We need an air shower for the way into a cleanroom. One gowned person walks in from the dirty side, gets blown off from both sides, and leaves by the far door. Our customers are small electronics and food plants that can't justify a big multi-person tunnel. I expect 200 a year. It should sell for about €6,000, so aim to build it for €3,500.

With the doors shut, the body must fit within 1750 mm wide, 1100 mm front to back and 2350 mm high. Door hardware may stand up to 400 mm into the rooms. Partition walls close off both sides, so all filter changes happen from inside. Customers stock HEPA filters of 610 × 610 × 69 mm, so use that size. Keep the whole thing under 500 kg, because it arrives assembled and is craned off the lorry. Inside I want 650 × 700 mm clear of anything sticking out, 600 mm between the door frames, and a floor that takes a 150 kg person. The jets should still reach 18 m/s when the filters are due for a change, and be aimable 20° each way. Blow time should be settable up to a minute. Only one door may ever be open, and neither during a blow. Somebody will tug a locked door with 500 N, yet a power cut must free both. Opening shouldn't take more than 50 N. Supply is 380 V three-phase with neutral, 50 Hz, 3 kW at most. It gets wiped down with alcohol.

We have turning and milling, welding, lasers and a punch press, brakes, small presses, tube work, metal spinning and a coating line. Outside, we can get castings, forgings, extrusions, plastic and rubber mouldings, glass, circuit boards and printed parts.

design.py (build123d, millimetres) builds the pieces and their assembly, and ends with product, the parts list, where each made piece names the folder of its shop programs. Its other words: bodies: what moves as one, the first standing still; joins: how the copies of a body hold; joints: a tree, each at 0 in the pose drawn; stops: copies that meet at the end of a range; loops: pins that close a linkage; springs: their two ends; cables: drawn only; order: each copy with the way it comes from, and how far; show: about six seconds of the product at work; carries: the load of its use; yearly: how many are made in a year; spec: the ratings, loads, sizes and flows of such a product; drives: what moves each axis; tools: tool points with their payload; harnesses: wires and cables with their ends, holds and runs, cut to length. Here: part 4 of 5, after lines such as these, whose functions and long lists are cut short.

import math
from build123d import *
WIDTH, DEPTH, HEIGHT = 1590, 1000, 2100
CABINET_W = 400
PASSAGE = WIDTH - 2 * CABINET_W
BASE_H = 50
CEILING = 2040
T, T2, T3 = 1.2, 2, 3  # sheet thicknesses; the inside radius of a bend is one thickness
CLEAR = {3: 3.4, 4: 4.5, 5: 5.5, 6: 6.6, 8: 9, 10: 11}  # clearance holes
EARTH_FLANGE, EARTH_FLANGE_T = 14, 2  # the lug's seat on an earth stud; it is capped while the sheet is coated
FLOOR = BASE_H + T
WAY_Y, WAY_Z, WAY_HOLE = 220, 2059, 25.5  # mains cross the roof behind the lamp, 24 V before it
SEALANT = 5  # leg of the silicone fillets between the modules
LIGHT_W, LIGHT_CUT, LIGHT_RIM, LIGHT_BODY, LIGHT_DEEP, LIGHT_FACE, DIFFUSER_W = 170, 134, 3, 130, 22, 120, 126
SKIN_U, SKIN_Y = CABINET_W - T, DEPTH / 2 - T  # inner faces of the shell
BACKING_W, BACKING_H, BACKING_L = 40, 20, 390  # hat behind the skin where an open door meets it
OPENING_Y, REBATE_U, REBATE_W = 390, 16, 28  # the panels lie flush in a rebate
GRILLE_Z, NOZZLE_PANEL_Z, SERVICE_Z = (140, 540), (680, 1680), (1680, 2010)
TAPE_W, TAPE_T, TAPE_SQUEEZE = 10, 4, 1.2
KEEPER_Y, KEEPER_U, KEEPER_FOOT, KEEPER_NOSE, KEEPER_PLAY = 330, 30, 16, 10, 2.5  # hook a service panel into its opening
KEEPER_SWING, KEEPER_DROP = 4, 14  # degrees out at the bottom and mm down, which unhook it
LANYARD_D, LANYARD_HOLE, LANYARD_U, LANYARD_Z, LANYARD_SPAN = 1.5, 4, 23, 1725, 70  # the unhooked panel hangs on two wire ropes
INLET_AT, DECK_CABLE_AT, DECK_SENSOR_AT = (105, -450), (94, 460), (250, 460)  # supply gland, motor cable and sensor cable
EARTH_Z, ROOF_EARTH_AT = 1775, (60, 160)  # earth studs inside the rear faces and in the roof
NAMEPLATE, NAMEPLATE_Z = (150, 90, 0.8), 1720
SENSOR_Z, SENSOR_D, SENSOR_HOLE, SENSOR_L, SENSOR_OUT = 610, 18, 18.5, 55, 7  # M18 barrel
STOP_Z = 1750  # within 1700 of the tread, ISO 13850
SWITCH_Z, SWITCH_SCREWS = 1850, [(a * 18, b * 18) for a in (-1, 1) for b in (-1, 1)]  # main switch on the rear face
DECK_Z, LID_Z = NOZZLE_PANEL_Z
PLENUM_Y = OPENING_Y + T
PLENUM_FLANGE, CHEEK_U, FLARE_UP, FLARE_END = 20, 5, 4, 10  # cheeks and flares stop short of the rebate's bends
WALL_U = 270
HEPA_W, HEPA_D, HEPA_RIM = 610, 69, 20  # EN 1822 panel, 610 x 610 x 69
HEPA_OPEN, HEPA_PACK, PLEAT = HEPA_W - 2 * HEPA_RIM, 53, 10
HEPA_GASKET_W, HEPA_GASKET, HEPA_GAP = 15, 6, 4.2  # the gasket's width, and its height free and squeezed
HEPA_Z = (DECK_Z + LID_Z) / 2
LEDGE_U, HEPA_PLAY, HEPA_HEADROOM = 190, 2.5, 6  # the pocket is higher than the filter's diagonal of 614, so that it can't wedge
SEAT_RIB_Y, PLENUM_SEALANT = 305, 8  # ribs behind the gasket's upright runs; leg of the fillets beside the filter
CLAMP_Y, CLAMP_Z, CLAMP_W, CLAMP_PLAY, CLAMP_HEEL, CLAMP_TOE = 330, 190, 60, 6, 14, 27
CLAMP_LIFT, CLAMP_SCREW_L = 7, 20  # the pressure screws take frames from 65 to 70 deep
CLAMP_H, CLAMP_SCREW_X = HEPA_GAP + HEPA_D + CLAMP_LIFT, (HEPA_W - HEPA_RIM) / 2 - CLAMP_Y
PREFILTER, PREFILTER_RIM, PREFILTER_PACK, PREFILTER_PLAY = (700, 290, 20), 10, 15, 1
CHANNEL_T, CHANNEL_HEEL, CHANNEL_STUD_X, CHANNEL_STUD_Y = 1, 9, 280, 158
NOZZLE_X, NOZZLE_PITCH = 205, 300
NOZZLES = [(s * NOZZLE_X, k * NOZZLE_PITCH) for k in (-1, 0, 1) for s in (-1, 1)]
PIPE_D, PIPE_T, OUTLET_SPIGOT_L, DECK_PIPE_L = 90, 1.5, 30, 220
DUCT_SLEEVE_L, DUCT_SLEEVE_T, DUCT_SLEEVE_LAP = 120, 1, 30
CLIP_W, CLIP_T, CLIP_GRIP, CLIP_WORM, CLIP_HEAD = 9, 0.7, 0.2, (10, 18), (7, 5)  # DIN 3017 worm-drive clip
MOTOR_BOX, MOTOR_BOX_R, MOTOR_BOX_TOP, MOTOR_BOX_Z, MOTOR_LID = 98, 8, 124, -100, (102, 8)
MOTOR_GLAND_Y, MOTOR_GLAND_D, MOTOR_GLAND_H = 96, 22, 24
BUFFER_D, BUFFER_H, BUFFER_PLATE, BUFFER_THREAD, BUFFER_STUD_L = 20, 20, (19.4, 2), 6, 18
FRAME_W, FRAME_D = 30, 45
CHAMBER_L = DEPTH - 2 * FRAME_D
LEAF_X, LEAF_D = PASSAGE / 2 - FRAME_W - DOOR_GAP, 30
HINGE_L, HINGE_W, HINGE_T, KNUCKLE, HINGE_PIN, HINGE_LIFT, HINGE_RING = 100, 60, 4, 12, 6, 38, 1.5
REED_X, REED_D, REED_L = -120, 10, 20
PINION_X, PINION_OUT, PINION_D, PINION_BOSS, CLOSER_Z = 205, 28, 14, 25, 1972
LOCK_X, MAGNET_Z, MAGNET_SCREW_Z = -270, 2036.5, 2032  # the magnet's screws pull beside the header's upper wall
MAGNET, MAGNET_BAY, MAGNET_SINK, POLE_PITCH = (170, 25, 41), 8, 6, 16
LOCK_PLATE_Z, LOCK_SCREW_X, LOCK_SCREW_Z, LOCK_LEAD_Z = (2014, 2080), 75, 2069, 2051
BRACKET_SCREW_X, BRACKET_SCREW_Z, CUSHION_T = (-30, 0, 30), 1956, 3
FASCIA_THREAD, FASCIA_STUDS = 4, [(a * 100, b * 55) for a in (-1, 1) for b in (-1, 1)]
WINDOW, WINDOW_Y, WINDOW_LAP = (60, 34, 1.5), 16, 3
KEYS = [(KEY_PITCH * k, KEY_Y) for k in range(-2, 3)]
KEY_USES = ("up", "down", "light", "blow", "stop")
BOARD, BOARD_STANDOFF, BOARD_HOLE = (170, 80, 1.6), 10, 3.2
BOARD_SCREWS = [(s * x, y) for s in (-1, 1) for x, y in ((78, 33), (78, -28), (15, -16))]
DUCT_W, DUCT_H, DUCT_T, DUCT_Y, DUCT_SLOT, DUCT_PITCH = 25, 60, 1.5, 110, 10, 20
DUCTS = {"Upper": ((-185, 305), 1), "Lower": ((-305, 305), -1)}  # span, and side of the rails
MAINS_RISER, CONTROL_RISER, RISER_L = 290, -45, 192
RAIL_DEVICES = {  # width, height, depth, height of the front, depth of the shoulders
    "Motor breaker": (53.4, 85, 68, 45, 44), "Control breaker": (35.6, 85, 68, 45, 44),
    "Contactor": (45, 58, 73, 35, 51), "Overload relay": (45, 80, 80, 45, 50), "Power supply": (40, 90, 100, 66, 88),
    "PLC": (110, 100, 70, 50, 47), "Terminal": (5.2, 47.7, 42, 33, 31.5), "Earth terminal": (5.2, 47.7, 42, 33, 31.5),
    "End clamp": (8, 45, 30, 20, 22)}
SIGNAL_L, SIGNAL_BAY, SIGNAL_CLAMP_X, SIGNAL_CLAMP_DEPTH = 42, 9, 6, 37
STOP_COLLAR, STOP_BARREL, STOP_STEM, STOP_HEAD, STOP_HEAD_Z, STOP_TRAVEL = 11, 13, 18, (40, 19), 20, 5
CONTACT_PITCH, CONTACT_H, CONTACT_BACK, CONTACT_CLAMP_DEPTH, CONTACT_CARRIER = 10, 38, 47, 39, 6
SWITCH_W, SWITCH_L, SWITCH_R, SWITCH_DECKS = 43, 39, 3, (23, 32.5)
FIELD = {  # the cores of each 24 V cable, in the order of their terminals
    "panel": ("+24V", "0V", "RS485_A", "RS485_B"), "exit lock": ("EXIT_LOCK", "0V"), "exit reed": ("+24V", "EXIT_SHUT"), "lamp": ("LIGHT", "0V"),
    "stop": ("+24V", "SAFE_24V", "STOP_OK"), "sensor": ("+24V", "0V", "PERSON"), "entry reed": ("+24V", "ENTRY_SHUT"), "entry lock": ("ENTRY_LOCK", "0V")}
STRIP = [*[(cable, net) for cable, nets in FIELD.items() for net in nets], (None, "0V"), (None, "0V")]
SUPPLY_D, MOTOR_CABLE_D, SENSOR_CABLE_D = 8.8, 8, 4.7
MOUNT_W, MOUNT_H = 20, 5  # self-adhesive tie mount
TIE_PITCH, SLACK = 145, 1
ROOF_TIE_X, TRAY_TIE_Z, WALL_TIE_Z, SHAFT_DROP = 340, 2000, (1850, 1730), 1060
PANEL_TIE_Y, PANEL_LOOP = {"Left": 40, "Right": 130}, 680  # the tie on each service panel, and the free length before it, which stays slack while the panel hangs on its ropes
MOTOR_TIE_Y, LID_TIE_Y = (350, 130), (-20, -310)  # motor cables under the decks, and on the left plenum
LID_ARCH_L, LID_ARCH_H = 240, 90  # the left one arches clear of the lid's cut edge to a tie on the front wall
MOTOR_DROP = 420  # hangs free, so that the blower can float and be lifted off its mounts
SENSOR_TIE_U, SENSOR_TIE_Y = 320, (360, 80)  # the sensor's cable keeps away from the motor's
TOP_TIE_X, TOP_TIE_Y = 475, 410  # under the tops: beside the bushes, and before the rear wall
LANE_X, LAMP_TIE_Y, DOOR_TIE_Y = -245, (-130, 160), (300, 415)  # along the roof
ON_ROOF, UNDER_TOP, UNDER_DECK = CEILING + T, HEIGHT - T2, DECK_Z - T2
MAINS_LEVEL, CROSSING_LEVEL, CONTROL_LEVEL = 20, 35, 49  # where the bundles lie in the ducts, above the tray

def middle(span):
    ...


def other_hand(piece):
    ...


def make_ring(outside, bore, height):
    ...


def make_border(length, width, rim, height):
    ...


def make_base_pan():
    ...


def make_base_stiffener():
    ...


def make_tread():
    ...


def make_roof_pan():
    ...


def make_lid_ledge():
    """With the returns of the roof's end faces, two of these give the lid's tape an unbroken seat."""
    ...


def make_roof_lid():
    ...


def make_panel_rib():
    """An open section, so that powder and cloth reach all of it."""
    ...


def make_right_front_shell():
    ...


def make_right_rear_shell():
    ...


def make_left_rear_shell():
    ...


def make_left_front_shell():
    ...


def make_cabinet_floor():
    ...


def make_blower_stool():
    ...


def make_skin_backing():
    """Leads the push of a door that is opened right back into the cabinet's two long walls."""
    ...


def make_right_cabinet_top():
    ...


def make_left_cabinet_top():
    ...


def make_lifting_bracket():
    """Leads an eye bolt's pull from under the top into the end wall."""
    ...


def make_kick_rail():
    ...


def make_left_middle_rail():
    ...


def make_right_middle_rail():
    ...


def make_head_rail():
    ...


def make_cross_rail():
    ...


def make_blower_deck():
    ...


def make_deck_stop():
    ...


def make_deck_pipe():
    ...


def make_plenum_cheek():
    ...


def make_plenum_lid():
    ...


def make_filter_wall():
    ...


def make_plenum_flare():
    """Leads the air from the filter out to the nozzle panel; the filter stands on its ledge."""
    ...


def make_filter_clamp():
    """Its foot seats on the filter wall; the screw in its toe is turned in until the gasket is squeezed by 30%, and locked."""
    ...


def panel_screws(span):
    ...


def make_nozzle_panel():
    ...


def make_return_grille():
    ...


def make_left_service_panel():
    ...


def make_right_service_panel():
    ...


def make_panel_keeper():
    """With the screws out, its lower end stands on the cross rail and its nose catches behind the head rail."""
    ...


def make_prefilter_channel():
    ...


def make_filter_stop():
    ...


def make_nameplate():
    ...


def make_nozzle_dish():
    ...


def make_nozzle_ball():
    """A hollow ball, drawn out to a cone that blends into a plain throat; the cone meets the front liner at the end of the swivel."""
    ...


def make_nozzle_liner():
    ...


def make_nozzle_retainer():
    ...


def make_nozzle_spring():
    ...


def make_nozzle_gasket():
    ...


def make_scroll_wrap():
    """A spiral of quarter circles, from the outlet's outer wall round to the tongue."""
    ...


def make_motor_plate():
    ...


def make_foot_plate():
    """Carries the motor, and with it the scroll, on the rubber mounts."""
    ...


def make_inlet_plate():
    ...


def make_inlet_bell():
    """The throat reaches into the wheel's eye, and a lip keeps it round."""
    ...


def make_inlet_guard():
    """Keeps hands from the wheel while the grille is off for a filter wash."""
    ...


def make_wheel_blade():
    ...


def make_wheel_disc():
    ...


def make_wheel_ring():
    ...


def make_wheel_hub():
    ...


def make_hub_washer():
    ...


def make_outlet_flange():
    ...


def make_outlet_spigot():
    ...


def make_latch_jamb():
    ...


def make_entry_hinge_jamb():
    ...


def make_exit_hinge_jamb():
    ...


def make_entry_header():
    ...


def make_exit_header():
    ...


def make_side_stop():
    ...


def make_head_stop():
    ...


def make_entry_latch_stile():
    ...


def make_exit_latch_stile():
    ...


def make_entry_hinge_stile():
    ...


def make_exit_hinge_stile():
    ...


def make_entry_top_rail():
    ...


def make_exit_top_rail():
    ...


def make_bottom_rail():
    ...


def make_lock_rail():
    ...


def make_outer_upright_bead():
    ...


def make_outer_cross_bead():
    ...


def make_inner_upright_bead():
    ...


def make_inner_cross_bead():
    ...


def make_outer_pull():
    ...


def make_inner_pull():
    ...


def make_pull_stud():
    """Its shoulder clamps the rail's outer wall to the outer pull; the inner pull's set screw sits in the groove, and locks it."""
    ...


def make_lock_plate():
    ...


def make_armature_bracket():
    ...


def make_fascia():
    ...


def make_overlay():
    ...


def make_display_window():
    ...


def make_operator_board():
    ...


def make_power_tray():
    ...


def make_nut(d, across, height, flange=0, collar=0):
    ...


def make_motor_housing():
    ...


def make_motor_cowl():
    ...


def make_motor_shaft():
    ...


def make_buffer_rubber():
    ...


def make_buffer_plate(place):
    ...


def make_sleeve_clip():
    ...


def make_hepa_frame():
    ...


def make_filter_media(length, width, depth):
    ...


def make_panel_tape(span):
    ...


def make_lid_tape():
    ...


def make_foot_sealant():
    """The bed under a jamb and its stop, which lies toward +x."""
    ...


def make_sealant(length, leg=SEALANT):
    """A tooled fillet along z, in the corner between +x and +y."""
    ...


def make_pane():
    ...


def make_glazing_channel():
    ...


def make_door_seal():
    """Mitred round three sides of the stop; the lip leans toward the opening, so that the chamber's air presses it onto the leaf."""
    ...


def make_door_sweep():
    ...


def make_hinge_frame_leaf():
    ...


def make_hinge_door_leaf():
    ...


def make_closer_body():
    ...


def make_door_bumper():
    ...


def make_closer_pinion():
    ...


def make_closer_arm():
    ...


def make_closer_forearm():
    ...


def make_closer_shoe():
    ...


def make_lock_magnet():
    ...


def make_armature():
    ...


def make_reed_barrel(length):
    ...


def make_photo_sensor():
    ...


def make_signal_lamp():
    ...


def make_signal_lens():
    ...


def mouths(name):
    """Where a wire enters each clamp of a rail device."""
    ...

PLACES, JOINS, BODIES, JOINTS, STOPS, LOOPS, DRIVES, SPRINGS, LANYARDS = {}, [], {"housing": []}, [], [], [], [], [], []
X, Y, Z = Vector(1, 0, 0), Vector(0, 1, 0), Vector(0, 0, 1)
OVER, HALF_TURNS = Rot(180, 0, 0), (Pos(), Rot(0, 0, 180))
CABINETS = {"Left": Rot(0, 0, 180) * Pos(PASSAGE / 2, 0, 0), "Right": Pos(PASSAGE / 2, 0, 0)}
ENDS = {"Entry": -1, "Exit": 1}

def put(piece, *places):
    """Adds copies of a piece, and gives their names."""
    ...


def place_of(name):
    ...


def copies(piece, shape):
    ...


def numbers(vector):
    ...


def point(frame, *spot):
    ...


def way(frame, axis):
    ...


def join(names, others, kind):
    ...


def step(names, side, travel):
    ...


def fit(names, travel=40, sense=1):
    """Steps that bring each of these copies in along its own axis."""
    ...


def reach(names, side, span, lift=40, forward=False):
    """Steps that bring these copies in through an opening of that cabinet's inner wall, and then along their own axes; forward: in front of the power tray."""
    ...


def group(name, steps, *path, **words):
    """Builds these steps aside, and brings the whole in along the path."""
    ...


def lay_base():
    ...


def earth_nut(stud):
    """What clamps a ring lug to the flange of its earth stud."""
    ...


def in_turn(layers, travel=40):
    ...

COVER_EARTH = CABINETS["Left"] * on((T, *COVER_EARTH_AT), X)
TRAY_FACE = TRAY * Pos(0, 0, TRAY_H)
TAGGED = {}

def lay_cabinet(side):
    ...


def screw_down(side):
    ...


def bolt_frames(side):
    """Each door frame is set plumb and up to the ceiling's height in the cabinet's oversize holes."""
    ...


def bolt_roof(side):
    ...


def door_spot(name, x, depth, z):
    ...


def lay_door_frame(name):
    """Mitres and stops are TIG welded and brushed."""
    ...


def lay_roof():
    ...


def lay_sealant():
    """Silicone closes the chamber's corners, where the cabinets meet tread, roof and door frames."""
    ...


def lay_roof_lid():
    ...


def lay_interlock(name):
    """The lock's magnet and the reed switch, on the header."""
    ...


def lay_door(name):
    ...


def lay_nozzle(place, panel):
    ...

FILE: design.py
def lay_operator_panel(face):
    out, behind = way(face, Z), way(face, -Z)
    fascia = put("Fascia", face)
    studs = join(put("Fascia stud", *[face * Pos(x, y, T2) * OVER for x, y in FASCIA_STUDS]), fascia, "press")
    posts = join(put("Board standoff", *[face * Pos(x, y, T2) * OVER for x, y in BOARD_SCREWS]), fascia, "press")
    overlay = join(put("Overlay", face * Pos(0, 0, T2)), fascia, "glue")
    window = join(put("Display window", face * Pos(0, WINDOW_Y, T2 - WINDOW[2])), overlay, "glue")
    level = face * Pos(0, 0, T2 - BOARD_STANDOFF)
    board = put("Operator board", level * Pos(0, 0, -BOARD[2]))
    keys = []
    for use, (x, y) in zip(KEY_USES, KEYS):
        name = f"{use} key"
        switch, cap = join(put("Key switch", level * Pos(x, y, 0)), board, "solder"), put("Key cap", level * Pos(x, y, 0))
        BODIES[name] = cap
        JOINTS.append({"name": name, "type": "slide", "on": "housing", "moves": name, "at": point(level, x, y, 2), "axis": behind, "range": [0, 0.3]})  # the switch's dome returns it
        keys.append(step(switch + cap, out, 20))
    steps = [{"put": fascia}, *fit(studs + posts), step(overlay, out, 20), step(window, behind, 20), *group("operator board", [{"put": board}, *keys], way(face, -30 * Z)),
             *fit(put("Board screw", *[level * Pos(x, y, -BOARD[2]) * OVER for x, y in BOARD_SCREWS]))]
    return [*group("operator panel", steps, way(face, 40 * Z)), *fit(put("Nut M4", *[face * Pos(x, y, -T) * OVER for x, y in FASCIA_STUDS]))]


def panel_place(side, span):
    return CABINETS[side] * Pos(0, 0, middle(span)) * Plane.YZ.location


def close_wall(side, span, kind, steps):
    """Tapes a rebate, and screws the finished panel into it."""
    place = panel_place(side, span)
    path = [way(place, -150 * Z), [0, 0, -100]] if span == SERVICE_Z else [way(place, -150 * Z)]
    unhook, swing = [], {}
    if span == SERVICE_Z:  # the keepers' noses go up behind the head rail, and the lower edge is swung in
        unhook, swing = [-KEEPER_DROP * Z], {"turn": {"at": point(CABINETS[side], 0, 0, span[1]), "axis": way(place, X), "angle": KEEPER_SWING}}
    tape = join(put(f"{kind} tape", place * Pos(0, 0, REBATE_U - TAPE_T)), [f"{side} front shell-1", f"{side} rear shell-1"], "glue")
    return [{"put": tape, "path": path}, *group(f"{side} {kind}".lower(), steps, *unhook, *path, **swing),
            *fit(put("Button screw M5", *[place * Pos(x, y, 0) * OVER for x, y in panel_screws(span)]), 150)]


def lay_clean_side(side):
    seat = CABINETS[side] * Plane((WALL_U, 0, HEPA_Z), x_dir=-Y, z_dir=-X).location
    hepa = put("HEPA frame", seat * Pos(0, 0, HEPA_GAP)) + put("HEPA media", seat * Pos(0, 0, HEPA_GAP + (HEPA_D - HEPA_PACK) / 2)) + put("HEPA gasket", seat * Pos(0, 0, HEPA_GAP - HEPA_GASKET))
    clamps = [seat * turn * Pos(CLAMP_Y, s * CLAMP_Z, 0) for turn in HALF_TURNS for s in (-1, 1)]
    toes, steps = [place * Pos(CLAMP_SCREW_X, 0, CLAMP_H) for place in clamps], [step(hepa, way(seat, Z), 350)]
    for place, toe in zip(clamps, toes):
        clamp = put("Filter clamp", place)
        steps += group("clamp " + clamp[0].rpartition("-")[2], [{"put": clamp}, *fit(join(put("Clinch nut M6", toe * OVER), clamp, "press"), 20)], way(seat, 350 * Z))
    steps += in_turn((put("Flange nut M6", *[place * Pos(0, 0, T3) for place in clamps + toes]), put("Pressure screw", *[toe * Pos(0, 0, CLAMP_SCREW_L - CLAMP_LIFT) for toe in toes])), 350)
    place = panel_place(side, NOZZLE_PANEL_Z)
    panel = put("Nozzle panel", place)
    ribs = join(put("Panel rib", *[place * Pos(0, s * NOZZLE_PITCH / 2, T) * Rot(0, 0, 90 * s) for s in (-1, 1)]), panel, "weld")  # spot welds
    return steps + close_wall(side, NOZZLE_PANEL_Z, "Nozzle panel", [{"put": panel}, *fit(ribs), *[s for x, y in NOZZLES for s in lay_nozzle(place * Pos(x, y, 0), panel)]])


def lay_inner_wall(side):
    place = panel_place(side, GRILLE_Z)
    grille, back = put("Return grille", place), place * Pos(0, 0, T)
    channels = [back * turn * Pos(0, CHANNEL_STUD_Y, 0) for turn in HALF_TURNS]
    spots = [channel * Pos(s * CHANNEL_STUD_X, 0, 0) for channel in channels for s in (-1, 1)]
    ends = put("Filter stop", *[back * turn * Pos((PREFILTER[0] + PREFILTER_PLAY) / 2, 0, 0) for turn in HALF_TURNS])
    steps = close_wall(side, GRILLE_Z, "Grille", [
        {"put": grille}, *fit(join(put("Channel stud", *spots) + ends, grille, "weld")), step(put("Prefilter frame", back) + put("Prefilter media", back * Pos(0, 0, (PREFILTER[2] - PREFILTER_PACK) / 2)), way(back, Z), 40),
        *fit(put("Prefilter channel", *channels)), *fit(put("Knurled nut", *[spot * Pos(0, 0, CHANNEL_T) for spot in spots]))])

    place = panel_place(side, SERVICE_Z)
    face = place * Rot(0, 180, 0)
    panel, cab = put(f"{side} service panel", place), CABINETS[side]
    service = [{"put": panel}, *fit(join(put("Panel keeper", *[place * Pos(s * KEEPER_Y, 0, T) for s in (-1, 1)]), panel, "weld"))]  # spot welds
    for s in (-1, 1):
        rope = (((REBATE_U + PLENUM_FLANGE / 2, s * (KEEPER_Y - LANYARD_SPAN), LID_Z + REBATE_W), Z), ((LANYARD_U, s * (KEEPER_Y - LANYARD_SPAN / 1.5), LANYARD_Z + 30), s * Y),
                ((LANYARD_U, s * KEEPER_Y, LANYARD_Z), s * Y))
        LANYARDS.append({"d": LANYARD_D, "finish": "stainless steel", "through": [["housing", point(cab, *spot), way(cab, heading)] for spot, heading in rope]})  # a swaged stop behind each hole
    if side == "Left":
        service += [*fit(join(put("Earth stud", COVER_EARTH), panel, "weld")), *lay_operator_panel(face), *in_turn(earth_nut(COVER_EARTH))]
    else:
        spot = face * Pos(0, STOP_Z - middle(SERVICE_Z), 0)
        BODIES["emergency stop"] = put("Stop head", spot)
        JOINTS.append({"name": "emergency stop", "type": "slide", "on": "housing", "moves": "emergency stop", "at": point(spot, 0, 0, 10.5), "axis": way(spot, -Z), "range": [0, STOP_TRAVEL]})
        service += [step(put("Stop button", spot) + BODIES["emergency stop"], way(spot, Z), 40), *fit(put("Ring nut M22", spot * Pos(0, 0, -T) * OVER)), *fit(put("Stop contacts", spot), sense=-1)]
    return steps + close_wall(side, SERVICE_Z, "Service panel", service + fit(PANEL_MOUNTS[side]))


# ================================================================ Wiring

HARNESSES, PANEL_MOUNTS = [], {}
EARTH_WIRE, CORE_COLOURS = "1.5 mm2 green-yellow", ("brown", "blue", "black", "white")
# L2 and L3 are crossed at the overload relays: the wheels turn anticlockwise as seen on the shaft's end, and U V W on L1 L2 L3 would give clockwise (IEC 60034-8)
PHASES = (("L1", "U", "1", "2", "brown"), ("L2", "W", "3", "4", "black"), ("L3", "V", "5", "6", "grey"))  # line, motor lead, clamp in, clamp out, colour
MOTOR_AMPS, CONTROL_AMPS = 2.6, 0.4
AMPS = {"LIGHT": 0.5, "ENTRY_LOCK": 0.17, "EXIT_LOCK": 0.17, "SAFE_24V": 0.5}


class Harness:
    """Gathers one harness: its ends and holds, the runs between them, and the wires and cables in them."""

    def __init__(self, name):
        self.ends, self.holds, self.runs, self.wires, self.cables, self.steps = {}, {}, [], [], [], []
        self.card = {"name": name, "ends": self.ends, "holds": self.holds, "runs": self.runs, "wires": self.wires, "cables": self.cables}
        HARNESSES.append(self.card)

    def end(self, name, copy, by, at, out, **words):
        self.ends[name] = {"on": copy, "by": by, "at": numbers(at), "out": numbers(out), **words}
        return name

    def ferrules(self, name, copy, pins, out):
        """Wires in screw clamps; pins and out are in the copy's own frame."""
        place = place_of(copy)
        centre = sum(map(Vector, pins.values()), Vector()) / len(pins)
        return self.end(name, copy, "ferrule", point(place, *centre), way(place, out), row=way(place, Y if out.X else X), pins={pin: point(place, *spot) for pin, spot in pins.items()})

    def clamps(self, tag, *poles):
        spots = mouths(TAGGED[tag].rpartition("-")[0])
        return self.ferrules(f"{tag}:{poles[0]}", TAGGED[tag], {pole: spots[pole] for pole in poles}, math.copysign(1, spots[poles[0]][1]) * Y)

    def ring(self, name, stud, out):
        return self.end(name, stud, "ring M6", point(place_of(stud), 0, 0, EARTH_FLANGE_T), out, row=way(place_of(stud), Z))

    def jacket_end(self, at, along):
        self.ends["jacket"] = {"by": "strip", "at": numbers(at), "along": numbers(along)}
        return "jacket"

    def hold(self, kind, at, along, **words):
        name = f"{kind} {len(self.holds) + 1}"
        self.holds[name] = {"at": numbers(at), "along": numbers(along), **words}
        return name

    def fork(self, at, along):
        return self.hold("fork", at, along)

    def through(self, copy, z=-T2 / 2):
        return self.hold("seal", point(place_of(copy), 0, 0, z), Z, by=copy)

    def tie(self, sheet, spot, normal, along, bundle):
        """A mount on the sheet, and a tie round a bundle of that diameter."""
        mount = join(put("Tie mount", Plane(spot, x_dir=along, z_dir=normal).location), [sheet], "glue")
        x, _, z = spot
        self.steps += fit(mount) if abs(x) < PASSAGE / 2 else reach(mount, "Left" if x < 0 else "Right", GRILLE_Z if z < DECK_Z else SERVICE_Z, forward=True)
        return self.hold("tie", point(place_of(mount[0]), 0, 0, MOUNT_H + bundle / 2), along, tie=mount[0])

    def panel_tie(self, side, bundle):
        """Takes the pull of a service panel's loop off its terminals."""
        cab = CABINETS[side]
        mount = Plane((point(cab, T, 0, 0)[0], PANEL_TIE_Y[side], STOP_Z), x_dir=Y, z_dir=way(cab, X)).location
        PANEL_MOUNTS[side] = join(put("Tie mount", mount), [f"{side} service panel-1"], "glue")
        return self.hold("tie", point(mount, 0, 0, MOUNT_H + bundle / 2), -Y, tie=PANEL_MOUNTS[side][0])

    def ties(self, sheet, first, last, normal, bundle):
        row = Vector(last) - Vector(first)
        gaps = math.ceil(row.length / TIE_PITCH)
        return [self.tie(sheet, Vector(first) + row * k / gaps, normal, row.normalized(), bundle) for k in range(gaps + 1)]

    def run(self, *stations, **words):
        """Ends and holds in turn, each with the free length to the next and the points along which the fitter leads the bundle.
        Without a length, dressed wires are cut to their points, and others lie straight with a little slack."""
        via, spots = [], {**self.ends, **self.holds}
        for station, following in zip(stations, stations[1:]):
            via.append(station if isinstance(station, (str, int)) else numbers(station))
            if isinstance(station, str) and not isinstance(following, int):
                via.append(0 if "dressed" in words else math.ceil(math.dist(spots[station]["at"], spots[following]["at"])) + SLACK)
        self.runs.append({"via": [*via, stations[-1]], **words})

    def pin(self, name):
        """K1.A1 as the end that holds this pole, and the pole."""
        tag, pole = name.split(".")
        return next((f"{end}.{pole}" for end, card in self.ends.items() if end.startswith(tag + ":") and pole in card["pins"]), name)

    def connect(self, wires):
        self.wires += [[net, self.pin(start), self.pin(end), *size] for net, start, end, *size in wires]


def on_tray(x, y, level):
    return point(TRAY_FACE, x, y, level)


def tray_spot(at):
    return point(TRAY_FACE.inverse(), *at)


def slot_near(x):
    return DUCT_PITCH * round(x / DUCT_PITCH)


def from_clamps(harness, end, level, slot=None):
    """The way from a rail device to the duct's slot before it."""
    x, y, z = tray_spot(harness.ends[end]["at"])
    side = math.copysign(1, y)
    return [end, on_tray(x, y + 14 * side, z), on_tray(slot_near(x) if slot is None else slot, side * (DUCT_Y - DUCT_W / 2 - 6), level)]


def dress(harness, wires, riser, level, tails):
    """Leads each wire from its clamp into the nearest slot, and along the ducts and one riser. tails: where the bundle goes on from a duct's end."""
    poles, slots, corners = {}, {}, []
    for tag, pole in dict.fromkeys(tuple(pin.split(".")) for wire in wires for pin in wire[1:3]):
        if tag in TAGGED:
            x, y, _ = tray_spot(point(place_of(TAGGED[tag]), *mouths(TAGGED[tag].rpartition("-")[0])[pole]))
            poles.setdefault((math.copysign(1, y), slot_near(x), tag), []).append(pole)
    for (side, x, tag), alike in poles.items():
        slots.setdefault((side, x), []).append(harness.clamps(tag, *alike))
    for name, (_, side) in DUCTS.items():
        corners.append(harness.fork(on_tray(riser, side * (DUCT_Y - DUCT_W), level), Z))
        for sense in (-1, 1):
            trunk = [corners[-1], on_tray(riser, side * DUCT_Y, level)]
            row = sorted((x for s, x in slots if s == side and sense * (x - riser) > 0), reverse=sense < 0)
            for x in row:
                if x != row[-1] or len(slots[side, x]) > 1 or (side, sense) in tails:
                    fork = harness.fork(on_tray(x - sense * DUCT_SLOT, side * DUCT_Y, level), Y)
                    harness.run(*trunk, fork, dressed=True, **{"in": f"{name} duct-1"})
                    trunk = [fork]
                for end in slots[side, x]:
                    harness.run(*from_clamps(harness, end, level, x), on_tray(x, side * DUCT_Y, level), *trunk[::-1], dressed=True)
            if (side, sense) in tails:
                harness.run(*trunk, *tails[side, sense], dressed=True)
    harness.run(*corners, dressed=True, **{"in": f"Riser duct-{1 if riser == MAINS_RISER else 2}"})
    harness.connect(wires)

def wire_mains():
    """Supply cord, main switch, breakers, contactor, overload relays and the 24 V supply."""
    mains, switch, gland = Harness("Mains"), "Main switch body-1", place_of("Cable gland-1")
    x, y, _ = gland.position
    lines = {pole: (a * SWITCH_W / 4, z) for pole, (a, z) in zip(("L1", "L2", "L3", "N"), [(a, z) for z in SWITCH_DECKS for a in (-1, 1)])}
    for name, side in (("line", 1), ("load", -1)):
        out = Vector(way(place_of(switch).inverse(), side * X))
        mains.ferrules(name, switch, {pole: (out.X * SWITCH_W / 2, *spot) for pole, spot in lines.items()}, out)
    mains.ends["supply"] = {"by": "open", "at": point(gland, 0, 0, 70), "out": numbers(-Z)}
    jacket = mains.jacket_end((x, y, SWITCH_Z + 140), -Z)
    mains.run("supply", 51, mains.through("Cable gland-1", 20), jacket)
    switch_y, (duct_x, _, duct_z) = mains.ends["line"]["at"][1], on_tray(0, DUCT_Y, MAINS_LEVEL)
    meet = mains.fork((duct_x, 370, duct_z), Y)
    mains.run(jacket, (x, switch_y, SWITCH_Z), "line", dressed=True, cover="sleeve")  # these stay live when the switch is off
    loop = mains.ties("Left rear shell-1", (x - 70, SKIN_Y, duct_z - 10), (duct_x + 40, SKIN_Y, duct_z - 10), -Y, 3)
    mains.run(jacket, 140, (x, y, duct_z - 10), *loop, 148, (duct_x, y, duct_z), meet)  # the earth core is the last to go taut
    mains.run("load", (duct_x, switch_y, SWITCH_Z), (duct_x, 410, duct_z), meet, dressed=True)
    stud = mains.ring("cabinet", "Earth stud-1", -X)
    mains.cables.append({"kind": "5x1.5 cable H05VV-F", "d": SUPPLY_D, "from": "supply", "to": jacket,
                         "cores": [*[[line, line, line, colour, 2 * MOTOR_AMPS + CONTROL_AMPS] for line, *_, colour in PHASES], ["N", "N", "N", "blue", CONTROL_AMPS], ["PE", "PE", "PE", "green-yellow"]]})
    wires = [("PE", "jacket.PE", "E3.1", EARTH_WIRE), ("PE", "E2.2", "cabinet.1", EARTH_WIRE), ("PE", "E3.2", "G1.PE", EARTH_WIRE),
             ("N", "jacket.N", "line.N", "1.5 mm2 blue", CONTROL_AMPS), ("N_ON", "load.N", "Q2.3", "1.5 mm2 blue", CONTROL_AMPS), ("L1_ON", "Q1.1", "Q2.1", "1.5 mm2 brown", CONTROL_AMPS),
             ("L_CONTROL", "Q2.2", "G1.L", "0.75 mm2 brown", CONTROL_AMPS), ("N_CONTROL", "Q2.4", "G1.N", "0.75 mm2 blue", CONTROL_AMPS)]
    for line, _, into, out, colour in PHASES:
        size = f"1.5 mm2 {colour}"
        wires += [(line, f"jacket.{line}", f"line.{line}", size, 2 * MOTOR_AMPS + CONTROL_AMPS), (f"{line}_ON", f"load.{line}", f"Q1.{into}", size, 2 * MOTOR_AMPS + CONTROL_AMPS),
                  (f"{line}_FUSED", f"Q1.{out}", f"K1.{into}", size, 2 * MOTOR_AMPS),
                  (f"{line}_RUN", f"K1.{out}", f"F1.{into}", size, 2 * MOTOR_AMPS), (f"{line}_RUN", f"F1.{into}", f"F2.{into}", size, MOTOR_AMPS)]  # twin ferrules where a phase loops on
    dress(mains, wires, MAINS_RISER, MAINS_LEVEL, {(1, 1): [meet], (-1, 1): [on_tray(335, -DUCT_Y, MAINS_LEVEL), (duct_x, 420, EARTH_Z), (duct_x, SKIN_Y - 3, EARTH_Z), stud]})
    return mains


def wire_controls():
    """The 24 V side of the tray, and the signal lamps at both ends."""
    controls, spare = Harness("Controls"), {}
    for k, (_, net) in enumerate(STRIP):
        spare.setdefault(net, []).append(f"X{k + 1}.2")

    def wire(net, start, end=None, amps=0.02):
        """Without an end, it goes to the next free terminal of its net."""
        return net, start, end or spare[net].pop(0), "0.5 mm2 " + {"+24V": "red", "0V": "white"}.get(net, "blue"), AMPS.get(net, amps)

    wires = [wire("+24V", "G1.P1", amps=1.7), wire("0V", "G1.M2", amps=1.7), ("0V>PE", "G1.M1", "E4.1", "0.75 mm2 green-yellow"),
             wire("+24V", "G1.P2", "PLC.P", 0.5), wire("0V", "PLC.M", amps=0.5), wire("0V", "PLC.1M"),
             ("PE", "E6.2", "E5.2", EARTH_WIRE), ("PE", "PLC.FE", "E6.1", "0.75 mm2 green-yellow"),  # the first bonds the two rails
             wire("ENTRY_SHUT", "PLC.I0"), wire("EXIT_SHUT", "PLC.I1"), wire("PERSON", "PLC.I2"), wire("STOP_OK", "PLC.I3"), wire("+24V", "K1.13"), wire("BLOWING", "K1.14", "PLC.I4"),
             # the stop button feeds the outputs of contactor and locks; either overload relay breaks the coil
             wire("SAFE_24V", "PLC.1L"), wire("ENTRY_LOCK", "PLC.Q1"), wire("EXIT_LOCK", "PLC.Q2"),
             wire("BLOW", "PLC.Q0", "F2.96", 0.15), wire("BLOW_F2", "F2.95", "F1.96", 0.15), wire("COIL", "F1.95", "K1.A1", 0.15), wire("0V", "K1.A2", amps=0.15),
             wire("+24V", "PLC.2L", amps=0.6), wire("LIGHT", "PLC.Q5")]
    tails, outputs = {}, ["PLC.Q6", "PLC.Q7", "PLC.Q8", "PLC.Q9"]
    clamps = {pole: (s * SIGNAL_CLAMP_X, 0, -SIGNAL_CLAMP_DEPTH) for pole, s in (("X1", -1), ("X2", 1))}
    for k, (name, sense) in enumerate(ENDS.items()):
        fork = controls.fork(on_tray(sense * 360, -DUCT_Y, CONTROL_LEVEL), Y)
        tails[-1, sense] = [fork]
        for colour in ("Red", "Green"):
            lamp = controls.ferrules(f"{name} {colour}".lower(), f"{colour} signal lamp-{k + 1}", clamps, -Z)
            x, y, z = controls.ends[lamp]["at"]
            controls.run(fork, on_tray(sense * 385, -DUCT_Y, CONTROL_LEVEL), (x, y - sense * 35, z), lamp, dressed=True)
            wires += [wire(f"{name}_{colour}".upper(), outputs.pop(0), f"{lamp}.X1")]
        wires += [wire("0V", f"{name.lower()} red.X2"), wire("0V", f"{name.lower()} red.X2", f"{name.lower()} green.X2")]
    dress(controls, wires, CONTROL_RISER, CONTROL_LEVEL, tails)
    return controls


def wire_bus():
    """A twisted pair from the PLC's RS-485 port to the terminals of the board's cable, outside the ducts."""
    bus, nets = Harness("Bus link"), ("RS485_A", "RS485_B")
    port, terminals = bus.clamps("PLC", "A", "B"), strip_end(bus, "strip", [STRIP.index(("panel", net)) for net in nets], "2")
    first, last = (tray_spot(bus.ends[end]["at"]) for end in (port, terminals))
    bus.run(port, 85, on_tray(middle((first[0], last[0])), first[1] - 25, 55), terminals, cover="twisted")
    bus.connect([(nets[0], "PLC.A", "strip.1", "0.34 mm2 black", 0.05), (nets[1], "PLC.B", "strip.2", "0.34 mm2 white", 0.05)])
    return bus


def rear_ties(harness, x, bundle):
    """Down the right cabinet's rear wall, over its backing."""
    return [harness.tie("Skin backing-2", (x, SKIN_Y - BACKING_H, CLOSER_Z), -Y, Z, bundle), *[harness.tie("Right rear shell-1", (x, SKIN_Y, z), -Y, Z, bundle) for z in WALL_TIE_Z]]


def motor_lead(side, relay, earth):
    """The lead's two ends: from the overload relay down through the duct, and from the shaft beside the plenum to the motor."""
    lead, cab, number, u = Harness(f"{side} motor"), CABINETS[side], list(CABINETS).index(side) + 1, DECK_CABLE_AT[0]
    phases, ground = lead.clamps(relay, "2", "4", "6"), lead.clamps(earth, "2")
    slot = slot_near(tray_spot(lead.ends[phases]["at"])[0])
    jacket = lead.jacket_end(on_tray(slot, DUCT_W / 2 - DUCT_Y + 2, CROSSING_LEVEL), Z)
    lead.run(jacket, 55, phases)
    lead.run(jacket, 80, ground)
    housing = f"Motor housing-{number}"
    motor = lead.end("motor", housing, "lead", point(place_of(housing), -MOTOR_BOX / 2 - MOTOR_GLAND_H, MOTOR_GLAND_Y, MOTOR_BOX_Z), way(cab, -X))
    lead.connect([*[(f"{core}{number}", f"{relay}.{out}", f"jacket.{core}", f"1.5 mm2 {colour}", MOTOR_AMPS) for _, core, _, out, colour in PHASES], ("PE", f"{earth}.2", "jacket.PE", EARTH_WIRE)])
    lead.cables.append({"kind": "4x1.5 cable", "d": MOTOR_CABLE_D, "from": jacket, "to": motor,
                        "cores": [*[[f"{core}{number}", core, core, colour, MOTOR_AMPS] for _, core, _, _, colour in PHASES], ["PE", "PE", "PE", "green-yellow"]]})
    shaft = [lead.through(f"Deck grommet-{number}"), 148, point(cab, u, 425, DECK_Z - 40),
             *lead.ties(f"Blower deck-{number}", *[point(cab, u, y, UNDER_DECK) for y in MOTOR_TIE_Y], -Z, MOTOR_CABLE_D), MOTOR_DROP, motor]
    return lead, slot, shaft


def wire_left_motor():
    lead, y, shaft = motor_lead("Left", "F2", "E4")
    x, lid = -PASSAGE / 2 - DECK_CABLE_AT[0], LID_Z + T
    lead.run("jacket", 115, on_tray(y, -DUCT_Y - DUCT_W / 2, CROSSING_LEVEL), lead.tie("Plenum lid-1", (x - 100, y, lid), Z, X, MOTOR_CABLE_D), 146,
             *lead.ties("Plenum lid-1", *[(x, tie_y, lid) for tie_y in LID_TIE_Y], Z, MOTOR_CABLE_D), LID_ARCH_L, (x, -PLENUM_Y, WALL_TIE_Z[-1]), (x, -DECK_CABLE_AT[1], lid + LID_ARCH_H),
             lead.tie("Left front shell-1", (x, -SKIN_Y, WALL_TIE_Z[-1]), Y, Z, MOTOR_CABLE_D), SHAFT_DROP, *shaft)
    return lead


def wire_right_motor():
    """It rises behind the tray and crosses the roof, with the earth bonds of the roof and the right cabinet."""
    lead, y, shaft = motor_lead("Right", "F1", "E1")
    wall, x, bundle = -PASSAGE / 2 - SKIN_U, PASSAGE / 2 + DECK_CABLE_AT[0], 11
    top = lead.ties("Left cabinet top-1", (wall + 90, y, UNDER_TOP), (-TOP_TIE_X, WAY_Y - 5, UNDER_TOP), -Z, bundle)
    roof = lead.ties("Roof pan-1", (-ROOF_TIE_X, WAY_Y, ON_ROOF), (ROOF_TIE_X, WAY_Y, ON_ROOF), Z, bundle)
    rear = rear_ties(lead, x, bundle)
    lead.run("jacket", 470, on_tray(y, -DUCT_Y - DUCT_W / 2, CROSSING_LEVEL), (wall + 75, y, LID_Z + 8), (wall + 12, y, LID_Z + 80),
             lead.tie("Left rear shell-1", (wall, y, TRAY_TIE_Z), X, Z, MOTOR_CABLE_D), 140, *top, 145, (-PASSAGE / 2, WAY_Y, WAY_Z), *roof,
             148, (PASSAGE / 2, WAY_Y, WAY_Z), lead.tie("Right cabinet top-1", (x - 25, WAY_Y + 42, UNDER_TOP), -Z, (X + Y).normalized(), bundle),
             150, lead.tie("Right cabinet top-1", (x, TOP_TIE_Y - 5, UNDER_TOP), -Z, Y, bundle), 150, *rear, SHAFT_DROP, *shaft)
    lead.run(roof[2], 140, lead.ring("roof", "Earth stud-3", -X))
    lead.run(rear[1], 150, lead.ring("cabinet", "Earth stud-2", -X))
    for tag, stud in (("E1", "roof"), ("E2", "cabinet")):
        start = from_clamps(lead, lead.clamps(tag, "1"), CROSSING_LEVEL)
        lead.run(*start, (*start[-1][:2], UNDER_TOP - 25), top[1], dressed=True)
        lead.connect([("PE", f"{tag}.1", f"{stud}.1", EARTH_WIRE)])
    return lead


def strip_end(harness, name, places, pole):
    """Neighbouring terminals of the strip, by their upper (1) or lower (2) clamps."""
    pitch, (x, y, z) = RAIL_DEVICES["Terminal"][0], mouths("Terminal")[pole]
    return harness.ferrules(name, TAGGED[f"X{places[0] + 1}"], {str(k + 1): (x - k * pitch, y, z) for k in range(len(places))}, math.copysign(1, y) * Y)


def field_cable(harness, name, kind, to):
    """A 24 V cable from its terminals on the strip."""
    start = strip_end(harness, f"X {name}", [k for k, (cable, _) in enumerate(STRIP) if cable == name], "1")
    amps = max(AMPS.get(net, 0.05) for net in FIELD[name])
    harness.cables.append({"kind": kind, "from": start, "to": to, "cores": [[net, str(k + 1), str(k + 1), CORE_COLOURS[k], amps] for k, net in enumerate(FIELD[name])]})
    return start


def wire_panel():
    """The board's cable and the cover's earth lead; their loop lets the service panel hang on its ropes."""
    link = Harness("Operator panel")
    link.ends["board"] = {"board": "Operator board-1", "ref": "J1"}
    start, earth = field_cable(link, "panel", "4x0.34 twisted-pair cable", "board"), link.clamps("E5", "1")
    cover = link.end("cover", "Earth stud-4", "ring M6", point(COVER_EARTH, 0, 0, EARTH_FLANGE_T), Y, row=way(COVER_EARTH, Z))
    x, y, _ = link.ends[start]["at"]
    meet, part = link.fork((x, y, 2005), Z), link.fork((-PASSAGE / 2 - 20, PANEL_TIE_Y["Left"] - 50, STOP_Z), -Y)
    link.run(start, meet)
    link.run(earth, meet)
    link.run(meet, 149, link.tie("Left cabinet top-1", (x + 50, y + 80, UNDER_TOP), -Z, Y, 8), PANEL_LOOP, link.panel_tie("Left", 8), part, cover="spiral")
    link.run(part, 150, "board")
    link.run(part, 130, cover)
    link.connect([("PE", "E5.1", "cover.1", EARTH_WIRE)])
    return link


def wire_field():
    """Locks, reed switches and lamp in the roof, and stop button and sensor in the right cabinet."""
    field, y, u = Harness("Interlock and lamp"), -WAY_Y, DECK_SENSOR_AT[0]
    x, fan = PASSAGE / 2 + u, field.fork(on_tray(-255, 150, 25), Z)

    def lane_ties(span):
        return field.ties("Roof pan-1", *[(LANE_X, tie_y, ON_ROOF) for tie_y in span], Z, 9)

    def deck_ties(*spots):
        return field.ties("Blower deck-2", *[point(CABINETS["Right"], *spot, UNDER_DECK) for spot in spots], -Z, SENSOR_CABLE_D)

    hub, *roof = field.ties("Roof pan-1", (-ROOF_TIE_X, y, ON_ROOF), (ROOF_TIE_X, y, ON_ROOF), Z, 14)
    field.run(fan, 148, *field.ties("Left cabinet top-1", (-TOP_TIE_X - 110, y, UNDER_TOP), (-TOP_TIE_X, y, UNDER_TOP), -Z, 16), 145, (-PASSAGE / 2, y, WAY_Z), hub, cover="ties")
    past_lamp = lane_ties(LAMP_TIE_Y)
    field.run(hub, 149, *past_lamp)
    lamp = field.end("lamp", "Ceiling lamp-1", "spring", (-LIGHT_BODY / 2, 0, CEILING + LIGHT_DEEP / 2), -X, row=numbers(Y), pitch=5)
    field.run(past_lamp[0], 150, field.tie("Roof pan-1", (LANE_X + 50, -5, ON_ROOF), Z, X, 5), 133, lamp)
    for k, (name, sense) in enumerate(ENDS.items()):
        ties = lane_ties([sense * tie_y for tie_y in DOOR_TIE_Y])
        field.run(*([hub, 142] if sense < 0 else [past_lamp[-1], 150, (LANE_X, WAY_Y, ON_ROOF + 30)]), *ties)
        lock = field.end(f"{name.lower()} lock", f"Lock magnet-{k + 1}", "screw", door_spot(name, LOCK_X, -T3 - MAGNET_BAY, LOCK_LEAD_Z), -sense * Y, row=numbers(X), pitch=2.5)
        reed = field.end(f"{name.lower()} reed", f"Reed switch-{k + 1}", "screw", door_spot(name, REED_X, LEAF_D / 2, CEILING - FRAME_W + REED_L), Z, row=numbers(X), pitch=2.5)
        field.run(ties[-1], 148, door_spot(name, LOCK_X - 15, 45, LOCK_LEAD_Z), lock)  # both are wired before they go into place
        field.run(ties[-1], 75, field.tie("Roof pan-1", door_spot(name, LANE_X + 45, 40, ON_ROOF), Z, X, 5), 148, door_spot(name, REED_X - 15, 25, ON_ROOF + 35), reed)
    top = field.ties("Right cabinet top-1", (x, y + 90, UNDER_TOP), (x, TOP_TIE_Y, UNDER_TOP), -Z, 9)
    field.run(hub, *roof, 145, (PASSAGE / 2, y, WAY_Z), *field.ties("Right cabinet top-1", (TOP_TIE_X, y, UNDER_TOP), (x - 90, y, UNDER_TOP), -Z, 9), 145, top[0])
    sensor = field.end("sensor", "Photo sensor-1", "lead", point(place_of("Photo sensor-1"), 0, 0, SENSOR_OUT - SENSOR_L), X)
    field.run(*top, 150, *rear_ties(field, x, SENSOR_CABLE_D), SHAFT_DROP, field.through("Sensor grommet-1"), 149, (x + 20, 440, DECK_Z - 25),
              *deck_ties(*[(SENSOR_TIE_U, tie_y) for tie_y in SENSOR_TIE_Y]), 130, *deck_ties((SENSOR_TIE_U - 80, 0), (SENSOR_TIE_U - 160, 0)), 135, sensor)
    jacket, contacts = field.jacket_end((PASSAGE / 2 + 20, PANEL_TIE_Y["Right"] - 60, STOP_Z), -Y), PASSAGE / 2 + CONTACT_CLAMP_DEPTH
    field.run(top[1], PANEL_LOOP, field.panel_tie("Right", 6), jacket)
    for pole, block, side in (("11", -1, 1), ("21", 1, 1), ("12", -1, -1), ("22", 1, -1)):
        field.end(f"stop {pole}", "Stop contacts-1", "ferrule", (contacts, block * CONTACT_PITCH / 2, STOP_Z + side * CONTACT_H / 2), side * Z)
        field.run(*(("stop 11", 25) if pole == "21" else (jacket, 115)), f"stop {pole}")
    field.connect([("+24V", "jacket.1", "stop 11.1", "0.5 mm2 brown", 0.5), ("+24V", "stop 11.1", "stop 21.1", "0.5 mm2 brown", 0.02),
                   ("SAFE_24V", "jacket.2", "stop 12.1", "0.5 mm2 blue", 0.5), ("STOP_OK", "jacket.3", "stop 22.1", "0.5 mm2 black", 0.02)])
    for name in list(FIELD)[1:]:
        kind = {"lamp": "2x0.5 cable", "stop": "3x0.5 cable", "sensor": "3x0.34 cable"}.get(name, "2x0.25 cable")
        field.run(field_cable(field, name, kind, jacket if name == "stop" else name), fan)
    return field


def lay_wiring():
    """The wires go in while the inner walls and the roof are open; then the earth nuts and the ducts' covers."""
    steps = [s for harness in (wire_mains(), wire_controls(), wire_bus(), wire_left_motor(), wire_right_motor(), wire_panel(), wire_field()) for s in harness.steps]
    for card in HARNESSES:
        card["after"] = steps[-1]["put"][-1]  # the ends on service panels, locks and reed switches are connected later, as those go in
    left, right, roof = map(earth_nut, PLACES["Earth stud"])
    steps += [*reach(sum(left, []), "Left", SERVICE_Z), *reach(sum(right, []), "Right", SERVICE_Z), *in_turn(roof)]
    for duct in ("Upper duct-1", "Lower duct-1", "Riser duct-1", "Riser duct-2"):
        steps += fit(join(put(duct[:-2] + " cover", place_of(duct) * Pos(0, 0, DUCT_H)), [duct], "clamp"), 300)  # it snaps over a bead on the fingers
    return steps


# The left cabinet is the datum. Door frames and roof go onto it first; the right cabinet is pushed up to them, and screwed down where it then stands.
BASE_STEPS, LEFT_STEPS, RIGHT_STEPS = lay_base(), lay_cabinet("Left"), lay_cabinet("Right")
ORDER = [
    *BASE_STEPS, *LEFT_STEPS, *screw_down("Left"), step(join(put("Tread", Pos(0, 0, BASE_H)), ["Base pan-1"], "glue"), Z, 100),
    *lay_door_frame("Entry"), *lay_door_frame("Exit"), *bolt_frames("Left"), *lay_roof(), *bolt_roof("Left"),
    *RIGHT_STEPS, *bolt_frames("Right"), *bolt_roof("Right"), *screw_down("Right"),
    *lay_sealant(), *lay_wiring(), *lay_interlock("Entry"), *lay_interlock("Exit"),
    *lay_inner_wall("Left"), *lay_inner_wall("Right"), *lay_door("Entry"), *lay_door("Exit"), *lay_roof_lid(),
    step(join(put("Nameplate", Pos((PASSAGE + CABINET_W) / 2, -DEPTH / 2, NAMEPLATE_Z) * Plane.XZ.location), ["Right front shell-1"], "glue"), -Y, 20)]


if __name__ == "__main__":
    assembly = Compound(children=[
        *copies("Base pan", make_base_pan()),  # Base pan
        *copies("Base stiffener", make_base_stiffener()),  # Base stiffener
        *copies("Roof pan", make_roof_pan()),  # Roof pan
        *copies("Lid ledge", make_lid_ledge()),  # Lid ledge
        *copies("Roof lid", make_roof_lid()),  # Roof lid
        *copies("Panel rib", make_panel_rib()),  # Panel rib
        *copies("Left front shell", make_left_front_shell()),  # Left front shell
        *copies("Left rear shell", make_left_rear_shell()),  # Left rear shell
        *copies("Right front shell", make_right_front_shell()),  # Right front shell
        *copies("Right rear shell", make_right_rear_shell()),  # Right rear shell
        *copies("Cabinet floor", make_cabinet_floor()),  # Cabinet floor
        *copies("Blower stool", make_blower_stool()),  # Blower stool
        *copies("Skin backing", make_skin_backing()),  # Skin backing
        *copies("Left cabinet top", make_left_cabinet_top()),  # Left cabinet top
        *copies("Right cabinet top", make_right_cabinet_top()),  # Right cabinet top
        *copies("Lifting bracket", make_lifting_bracket()),  # Lifting bracket
        *copies("Kick rail", make_kick_rail()),  # Kick rail
        *copies("Left middle rail", make_left_middle_rail()),  # Left middle rail
        *copies("Right middle rail", make_right_middle_rail()),  # Right middle rail
        *copies("Cross rail", make_cross_rail()),  # Cross rail
        *copies("Head rail", make_head_rail()),  # Head rail
        *copies("Blower deck", make_blower_deck()),  # Blower deck
        *copies("Deck stop", make_deck_stop()),  # Deck stop
        *copies("Deck pipe", make_deck_pipe()),  # Deck pipe
        *copies("Plenum cheek", make_plenum_cheek()),  # Plenum cheek
        *copies("Plenum lid", make_plenum_lid()),  # Plenum lid
        *copies("Filter wall", make_filter_wall()),  # Filter wall
        *copies("Plenum flare", make_plenum_flare()),  # Plenum flare
        *copies("Nozzle panel", make_nozzle_panel()),  # Nozzle panel
        *copies("Return grille", make_return_grille()),  # Return grille
        *copies("Filter stop", make_filter_stop()),  # Filter stop
        *copies("Left service panel", make_left_service_panel()),  # Left service panel
        *copies("Right service panel", make_right_service_panel()),  # Right service panel
        *copies("Panel keeper", make_panel_keeper()),  # Panel keeper
        *copies("Filter clamp", make_filter_clamp()),  # Filter clamp
        *copies("Prefilter channel", make_prefilter_channel()),  # Prefilter channel
        *copies("Power tray", make_power_tray()),  # Power tray
        *copies("Nozzle dish", make_nozzle_dish()),  # Nozzle dish
        *copies("Nozzle ball", make_nozzle_ball()),  # Nozzle ball
        *copies("Nozzle retainer", make_nozzle_retainer()),  # Nozzle retainer
        *copies("Outer pull", make_outer_pull()),  # Outer pull
        *copies("Inner pull", make_inner_pull()),  # Inner pull
        *copies("Outer upright bead", make_outer_upright_bead()),  # Outer upright bead
        *copies("Outer cross bead", make_outer_cross_bead()),  # Outer cross bead
        *copies("Inner upright bead", make_inner_upright_bead()),  # Inner upright bead
        *copies("Inner cross bead", make_inner_cross_bead()),  # Inner cross bead
        *copies("Tread", make_tread()),  # Tread
        *copies("Pull stud", make_pull_stud()),  # Pull stud
        *copies("Lock plate", make_lock_plate()),  # Lock plate
        *copies("Latch jamb", make_latch_jamb()),  # Latch jamb
        *copies("Entry hinge jamb", make_entry_hinge_jamb()),  # Entry hinge jamb
        *copies("Exit hinge jamb", make_exit_hinge_jamb()),  # Exit hinge jamb
        *copies("Entry header", make_entry_header()),  # Entry header
        *copies("Exit header", make_exit_header()),  # Exit header
        *copies("Side stop", make_side_stop()),  # Side stop
        *copies("Head stop", make_head_stop()),  # Head stop
        *copies("Entry latch stile", make_entry_latch_stile()),  # Entry latch stile
        *copies("Exit latch stile", make_exit_latch_stile()),  # Exit latch stile
        *copies("Entry hinge stile", make_entry_hinge_stile()),  # Entry hinge stile
        *copies("Exit hinge stile", make_exit_hinge_stile()),  # Exit hinge stile
        *copies("Entry top rail", make_entry_top_rail()),  # Entry top rail
        *copies("Exit top rail", make_exit_top_rail()),  # Exit top rail
        *copies("Lock rail", make_lock_rail()),  # Lock rail
        *copies("Bottom rail", make_bottom_rail()),  # Bottom rail
        *copies("Armature bracket", make_armature_bracket()),  # Armature bracket
        *copies("Scroll wrap", make_scroll_wrap()),  # Scroll wrap
        *copies("Motor plate", make_motor_plate()),  # Motor plate
        *copies("Foot plate", make_foot_plate()),  # Foot plate
        *copies("Inlet plate", make_inlet_plate()),  # Inlet plate
        *copies("Outlet flange", make_outlet_flange()),  # Outlet flange
        *copies("Outlet spigot", make_outlet_spigot()),  # Outlet spigot
        *copies("Inlet bell", make_inlet_bell()),  # Inlet bell
        *copies("Inlet guard", make_inlet_guard()),  # Inlet guard
        *copies("Wheel disc", make_wheel_disc()),  # Wheel disc
        *copies("Wheel ring", make_wheel_ring()),  # Wheel ring
        *copies("Wheel blade", make_wheel_blade()),  # Wheel blade
        *copies("Hub washer", make_hub_washer()),  # Hub washer
        *copies("Wheel hub", make_wheel_hub()),  # Wheel hub
        *copies("Nozzle liner", make_nozzle_liner()),  # Nozzle liner
        *copies("Nozzle spring", make_nozzle_spring()),  # Nozzle spring
        *copies("Nozzle gasket", make_nozzle_gasket()),  # Nozzle gasket
        *copies("Nameplate", make_nameplate()),  # Nameplate
        *copies("Fascia", make_fascia()),  # Fascia
        *copies("Overlay", make_overlay()),  # Overlay
        *copies("Display window", make_display_window()),  # Display window
        *copies("Operator board", make_operator_board()),  # Operator board
        *copies("Motor housing", make_motor_housing()),  # Motor housing
        *copies("Motor cowl", make_motor_cowl()),  # Motor cowl
        *copies("Motor shaft", make_motor_shaft()),  # Motor shaft
        *copies("Buffer lower plate", make_buffer_plate(Pos())),  # Buffer lower plate
        *copies("Buffer rubber", make_buffer_rubber()),  # Buffer rubber
        *copies("Buffer upper plate", make_buffer_plate(Pos(0, 0, BUFFER_H) * OVER)),  # Buffer upper plate
        *copies("Duct sleeve", make_ring(PIPE_D + 2 * DUCT_SLEEVE_T, PIPE_D - 2 * CLIP_GRIP, DUCT_SLEEVE_L)),  # Duct sleeve
        *copies("Sleeve clip", make_sleeve_clip()),  # Sleeve clip
        *copies("HEPA frame", make_hepa_frame()),  # HEPA frame
        *copies("HEPA media", make_filter_media(HEPA_OPEN, HEPA_OPEN, HEPA_PACK)),  # HEPA media
        *copies("HEPA gasket", make_border(*[HEPA_W - HEPA_RIM + HEPA_GASKET_W] * 2, HEPA_GASKET_W, HEPA_GASKET)),  # HEPA gasket
        *copies("Prefilter frame", make_border(*PREFILTER[:2], PREFILTER_RIM, PREFILTER[2])),  # Prefilter frame
        *copies("Prefilter media", make_filter_media(*[side - 2 * PREFILTER_RIM for side in PREFILTER[:2]], PREFILTER_PACK)),  # Prefilter media
        *copies("Nozzle panel tape", make_panel_tape(NOZZLE_PANEL_Z)),  # Nozzle panel tape
        *copies("Grille tape", make_panel_tape(GRILLE_Z)),  # Grille tape
        *copies("Service panel tape", make_panel_tape(SERVICE_Z)),  # Service panel tape
        *copies("Lid tape", make_lid_tape()),  # Lid tape
        *copies("Wall sealant", make_sealant(CHAMBER_L)),  # Wall sealant
        *copies("Jamb sealant", make_sealant(CEILING - FLOOR - 2 * SEALANT)),  # Jamb sealant
        *copies("Plenum sealant", make_sealant(HEPA_W + HEPA_HEADROOM, PLENUM_SEALANT)),  # Plenum sealant
        *copies("Header sealant", make_sealant(PASSAGE - 2 * SEALANT)),  # Header sealant
        *copies("Foot sealant", make_foot_sealant()),  # Foot sealant
        *copies("Pane", make_pane()),  # Pane
        *copies("Glazing channel", make_glazing_channel()),  # Glazing channel
        *copies("Door seal", make_door_seal()),  # Door seal
        *copies("Door sweep", make_door_sweep()),  # Door sweep
        *copies("Entry hinge frame leaf", make_hinge_frame_leaf()),  # Entry hinge frame leaf
        *copies("Entry hinge door leaf", make_hinge_door_leaf()),  # Entry hinge door leaf
        *copies("Entry hinge ring", make_ring(KNUCKLE, HINGE_PIN + 0.1, HINGE_RING)),  # Entry hinge ring
        *copies("Exit hinge frame leaf", other_hand(make_hinge_frame_leaf())),  # Exit hinge frame leaf
        *copies("Exit hinge door leaf", other_hand(make_hinge_door_leaf())),  # Exit hinge door leaf
        *copies("Exit hinge ring", make_ring(KNUCKLE, HINGE_PIN + 0.1, HINGE_RING)),  # Exit hinge ring
        *copies("Closer body", make_closer_body()),  # Closer body
        *copies("Closer pinion", make_closer_pinion()),  # Closer pinion
        *copies("Closer arm", make_closer_arm()),  # Closer arm
        *copies("Closer forearm", make_closer_forearm()),  # Closer forearm
        *copies("Closer shoe", make_closer_shoe()),  # Closer shoe
        *copies("Door bumper", make_door_bumper()),  # Door bumper
        *copies("Lock magnet", make_lock_magnet()),  # Lock magnet
        *copies("Armature", make_armature()),  # Armature
        *copies("Armature cushion", make_ring(22, CLEAR[6], CUSHION_T)),  # Armature cushion
        *copies("Reed switch", make_reed_barrel(REED_L)),  # Reed switch
        *copies("Reed magnet", make_reed_barrel(16)),  # Reed magnet
        *copies("Photo sensor", make_photo_sensor()),
        *copies("Sensor nut", make_nut(SENSOR_D, 24, 4)),  # Sensor nut
        *copies("Red signal lamp", make_signal_lamp()),  # Red signal lamp
        *copies("Red lens", make_signal_lens()),  # Red lens
        *copies("Green signal lamp", make_signal_lamp()),  # Green signal lamp
        *copies("Green lens", make_signal_lens()),  # Green lens
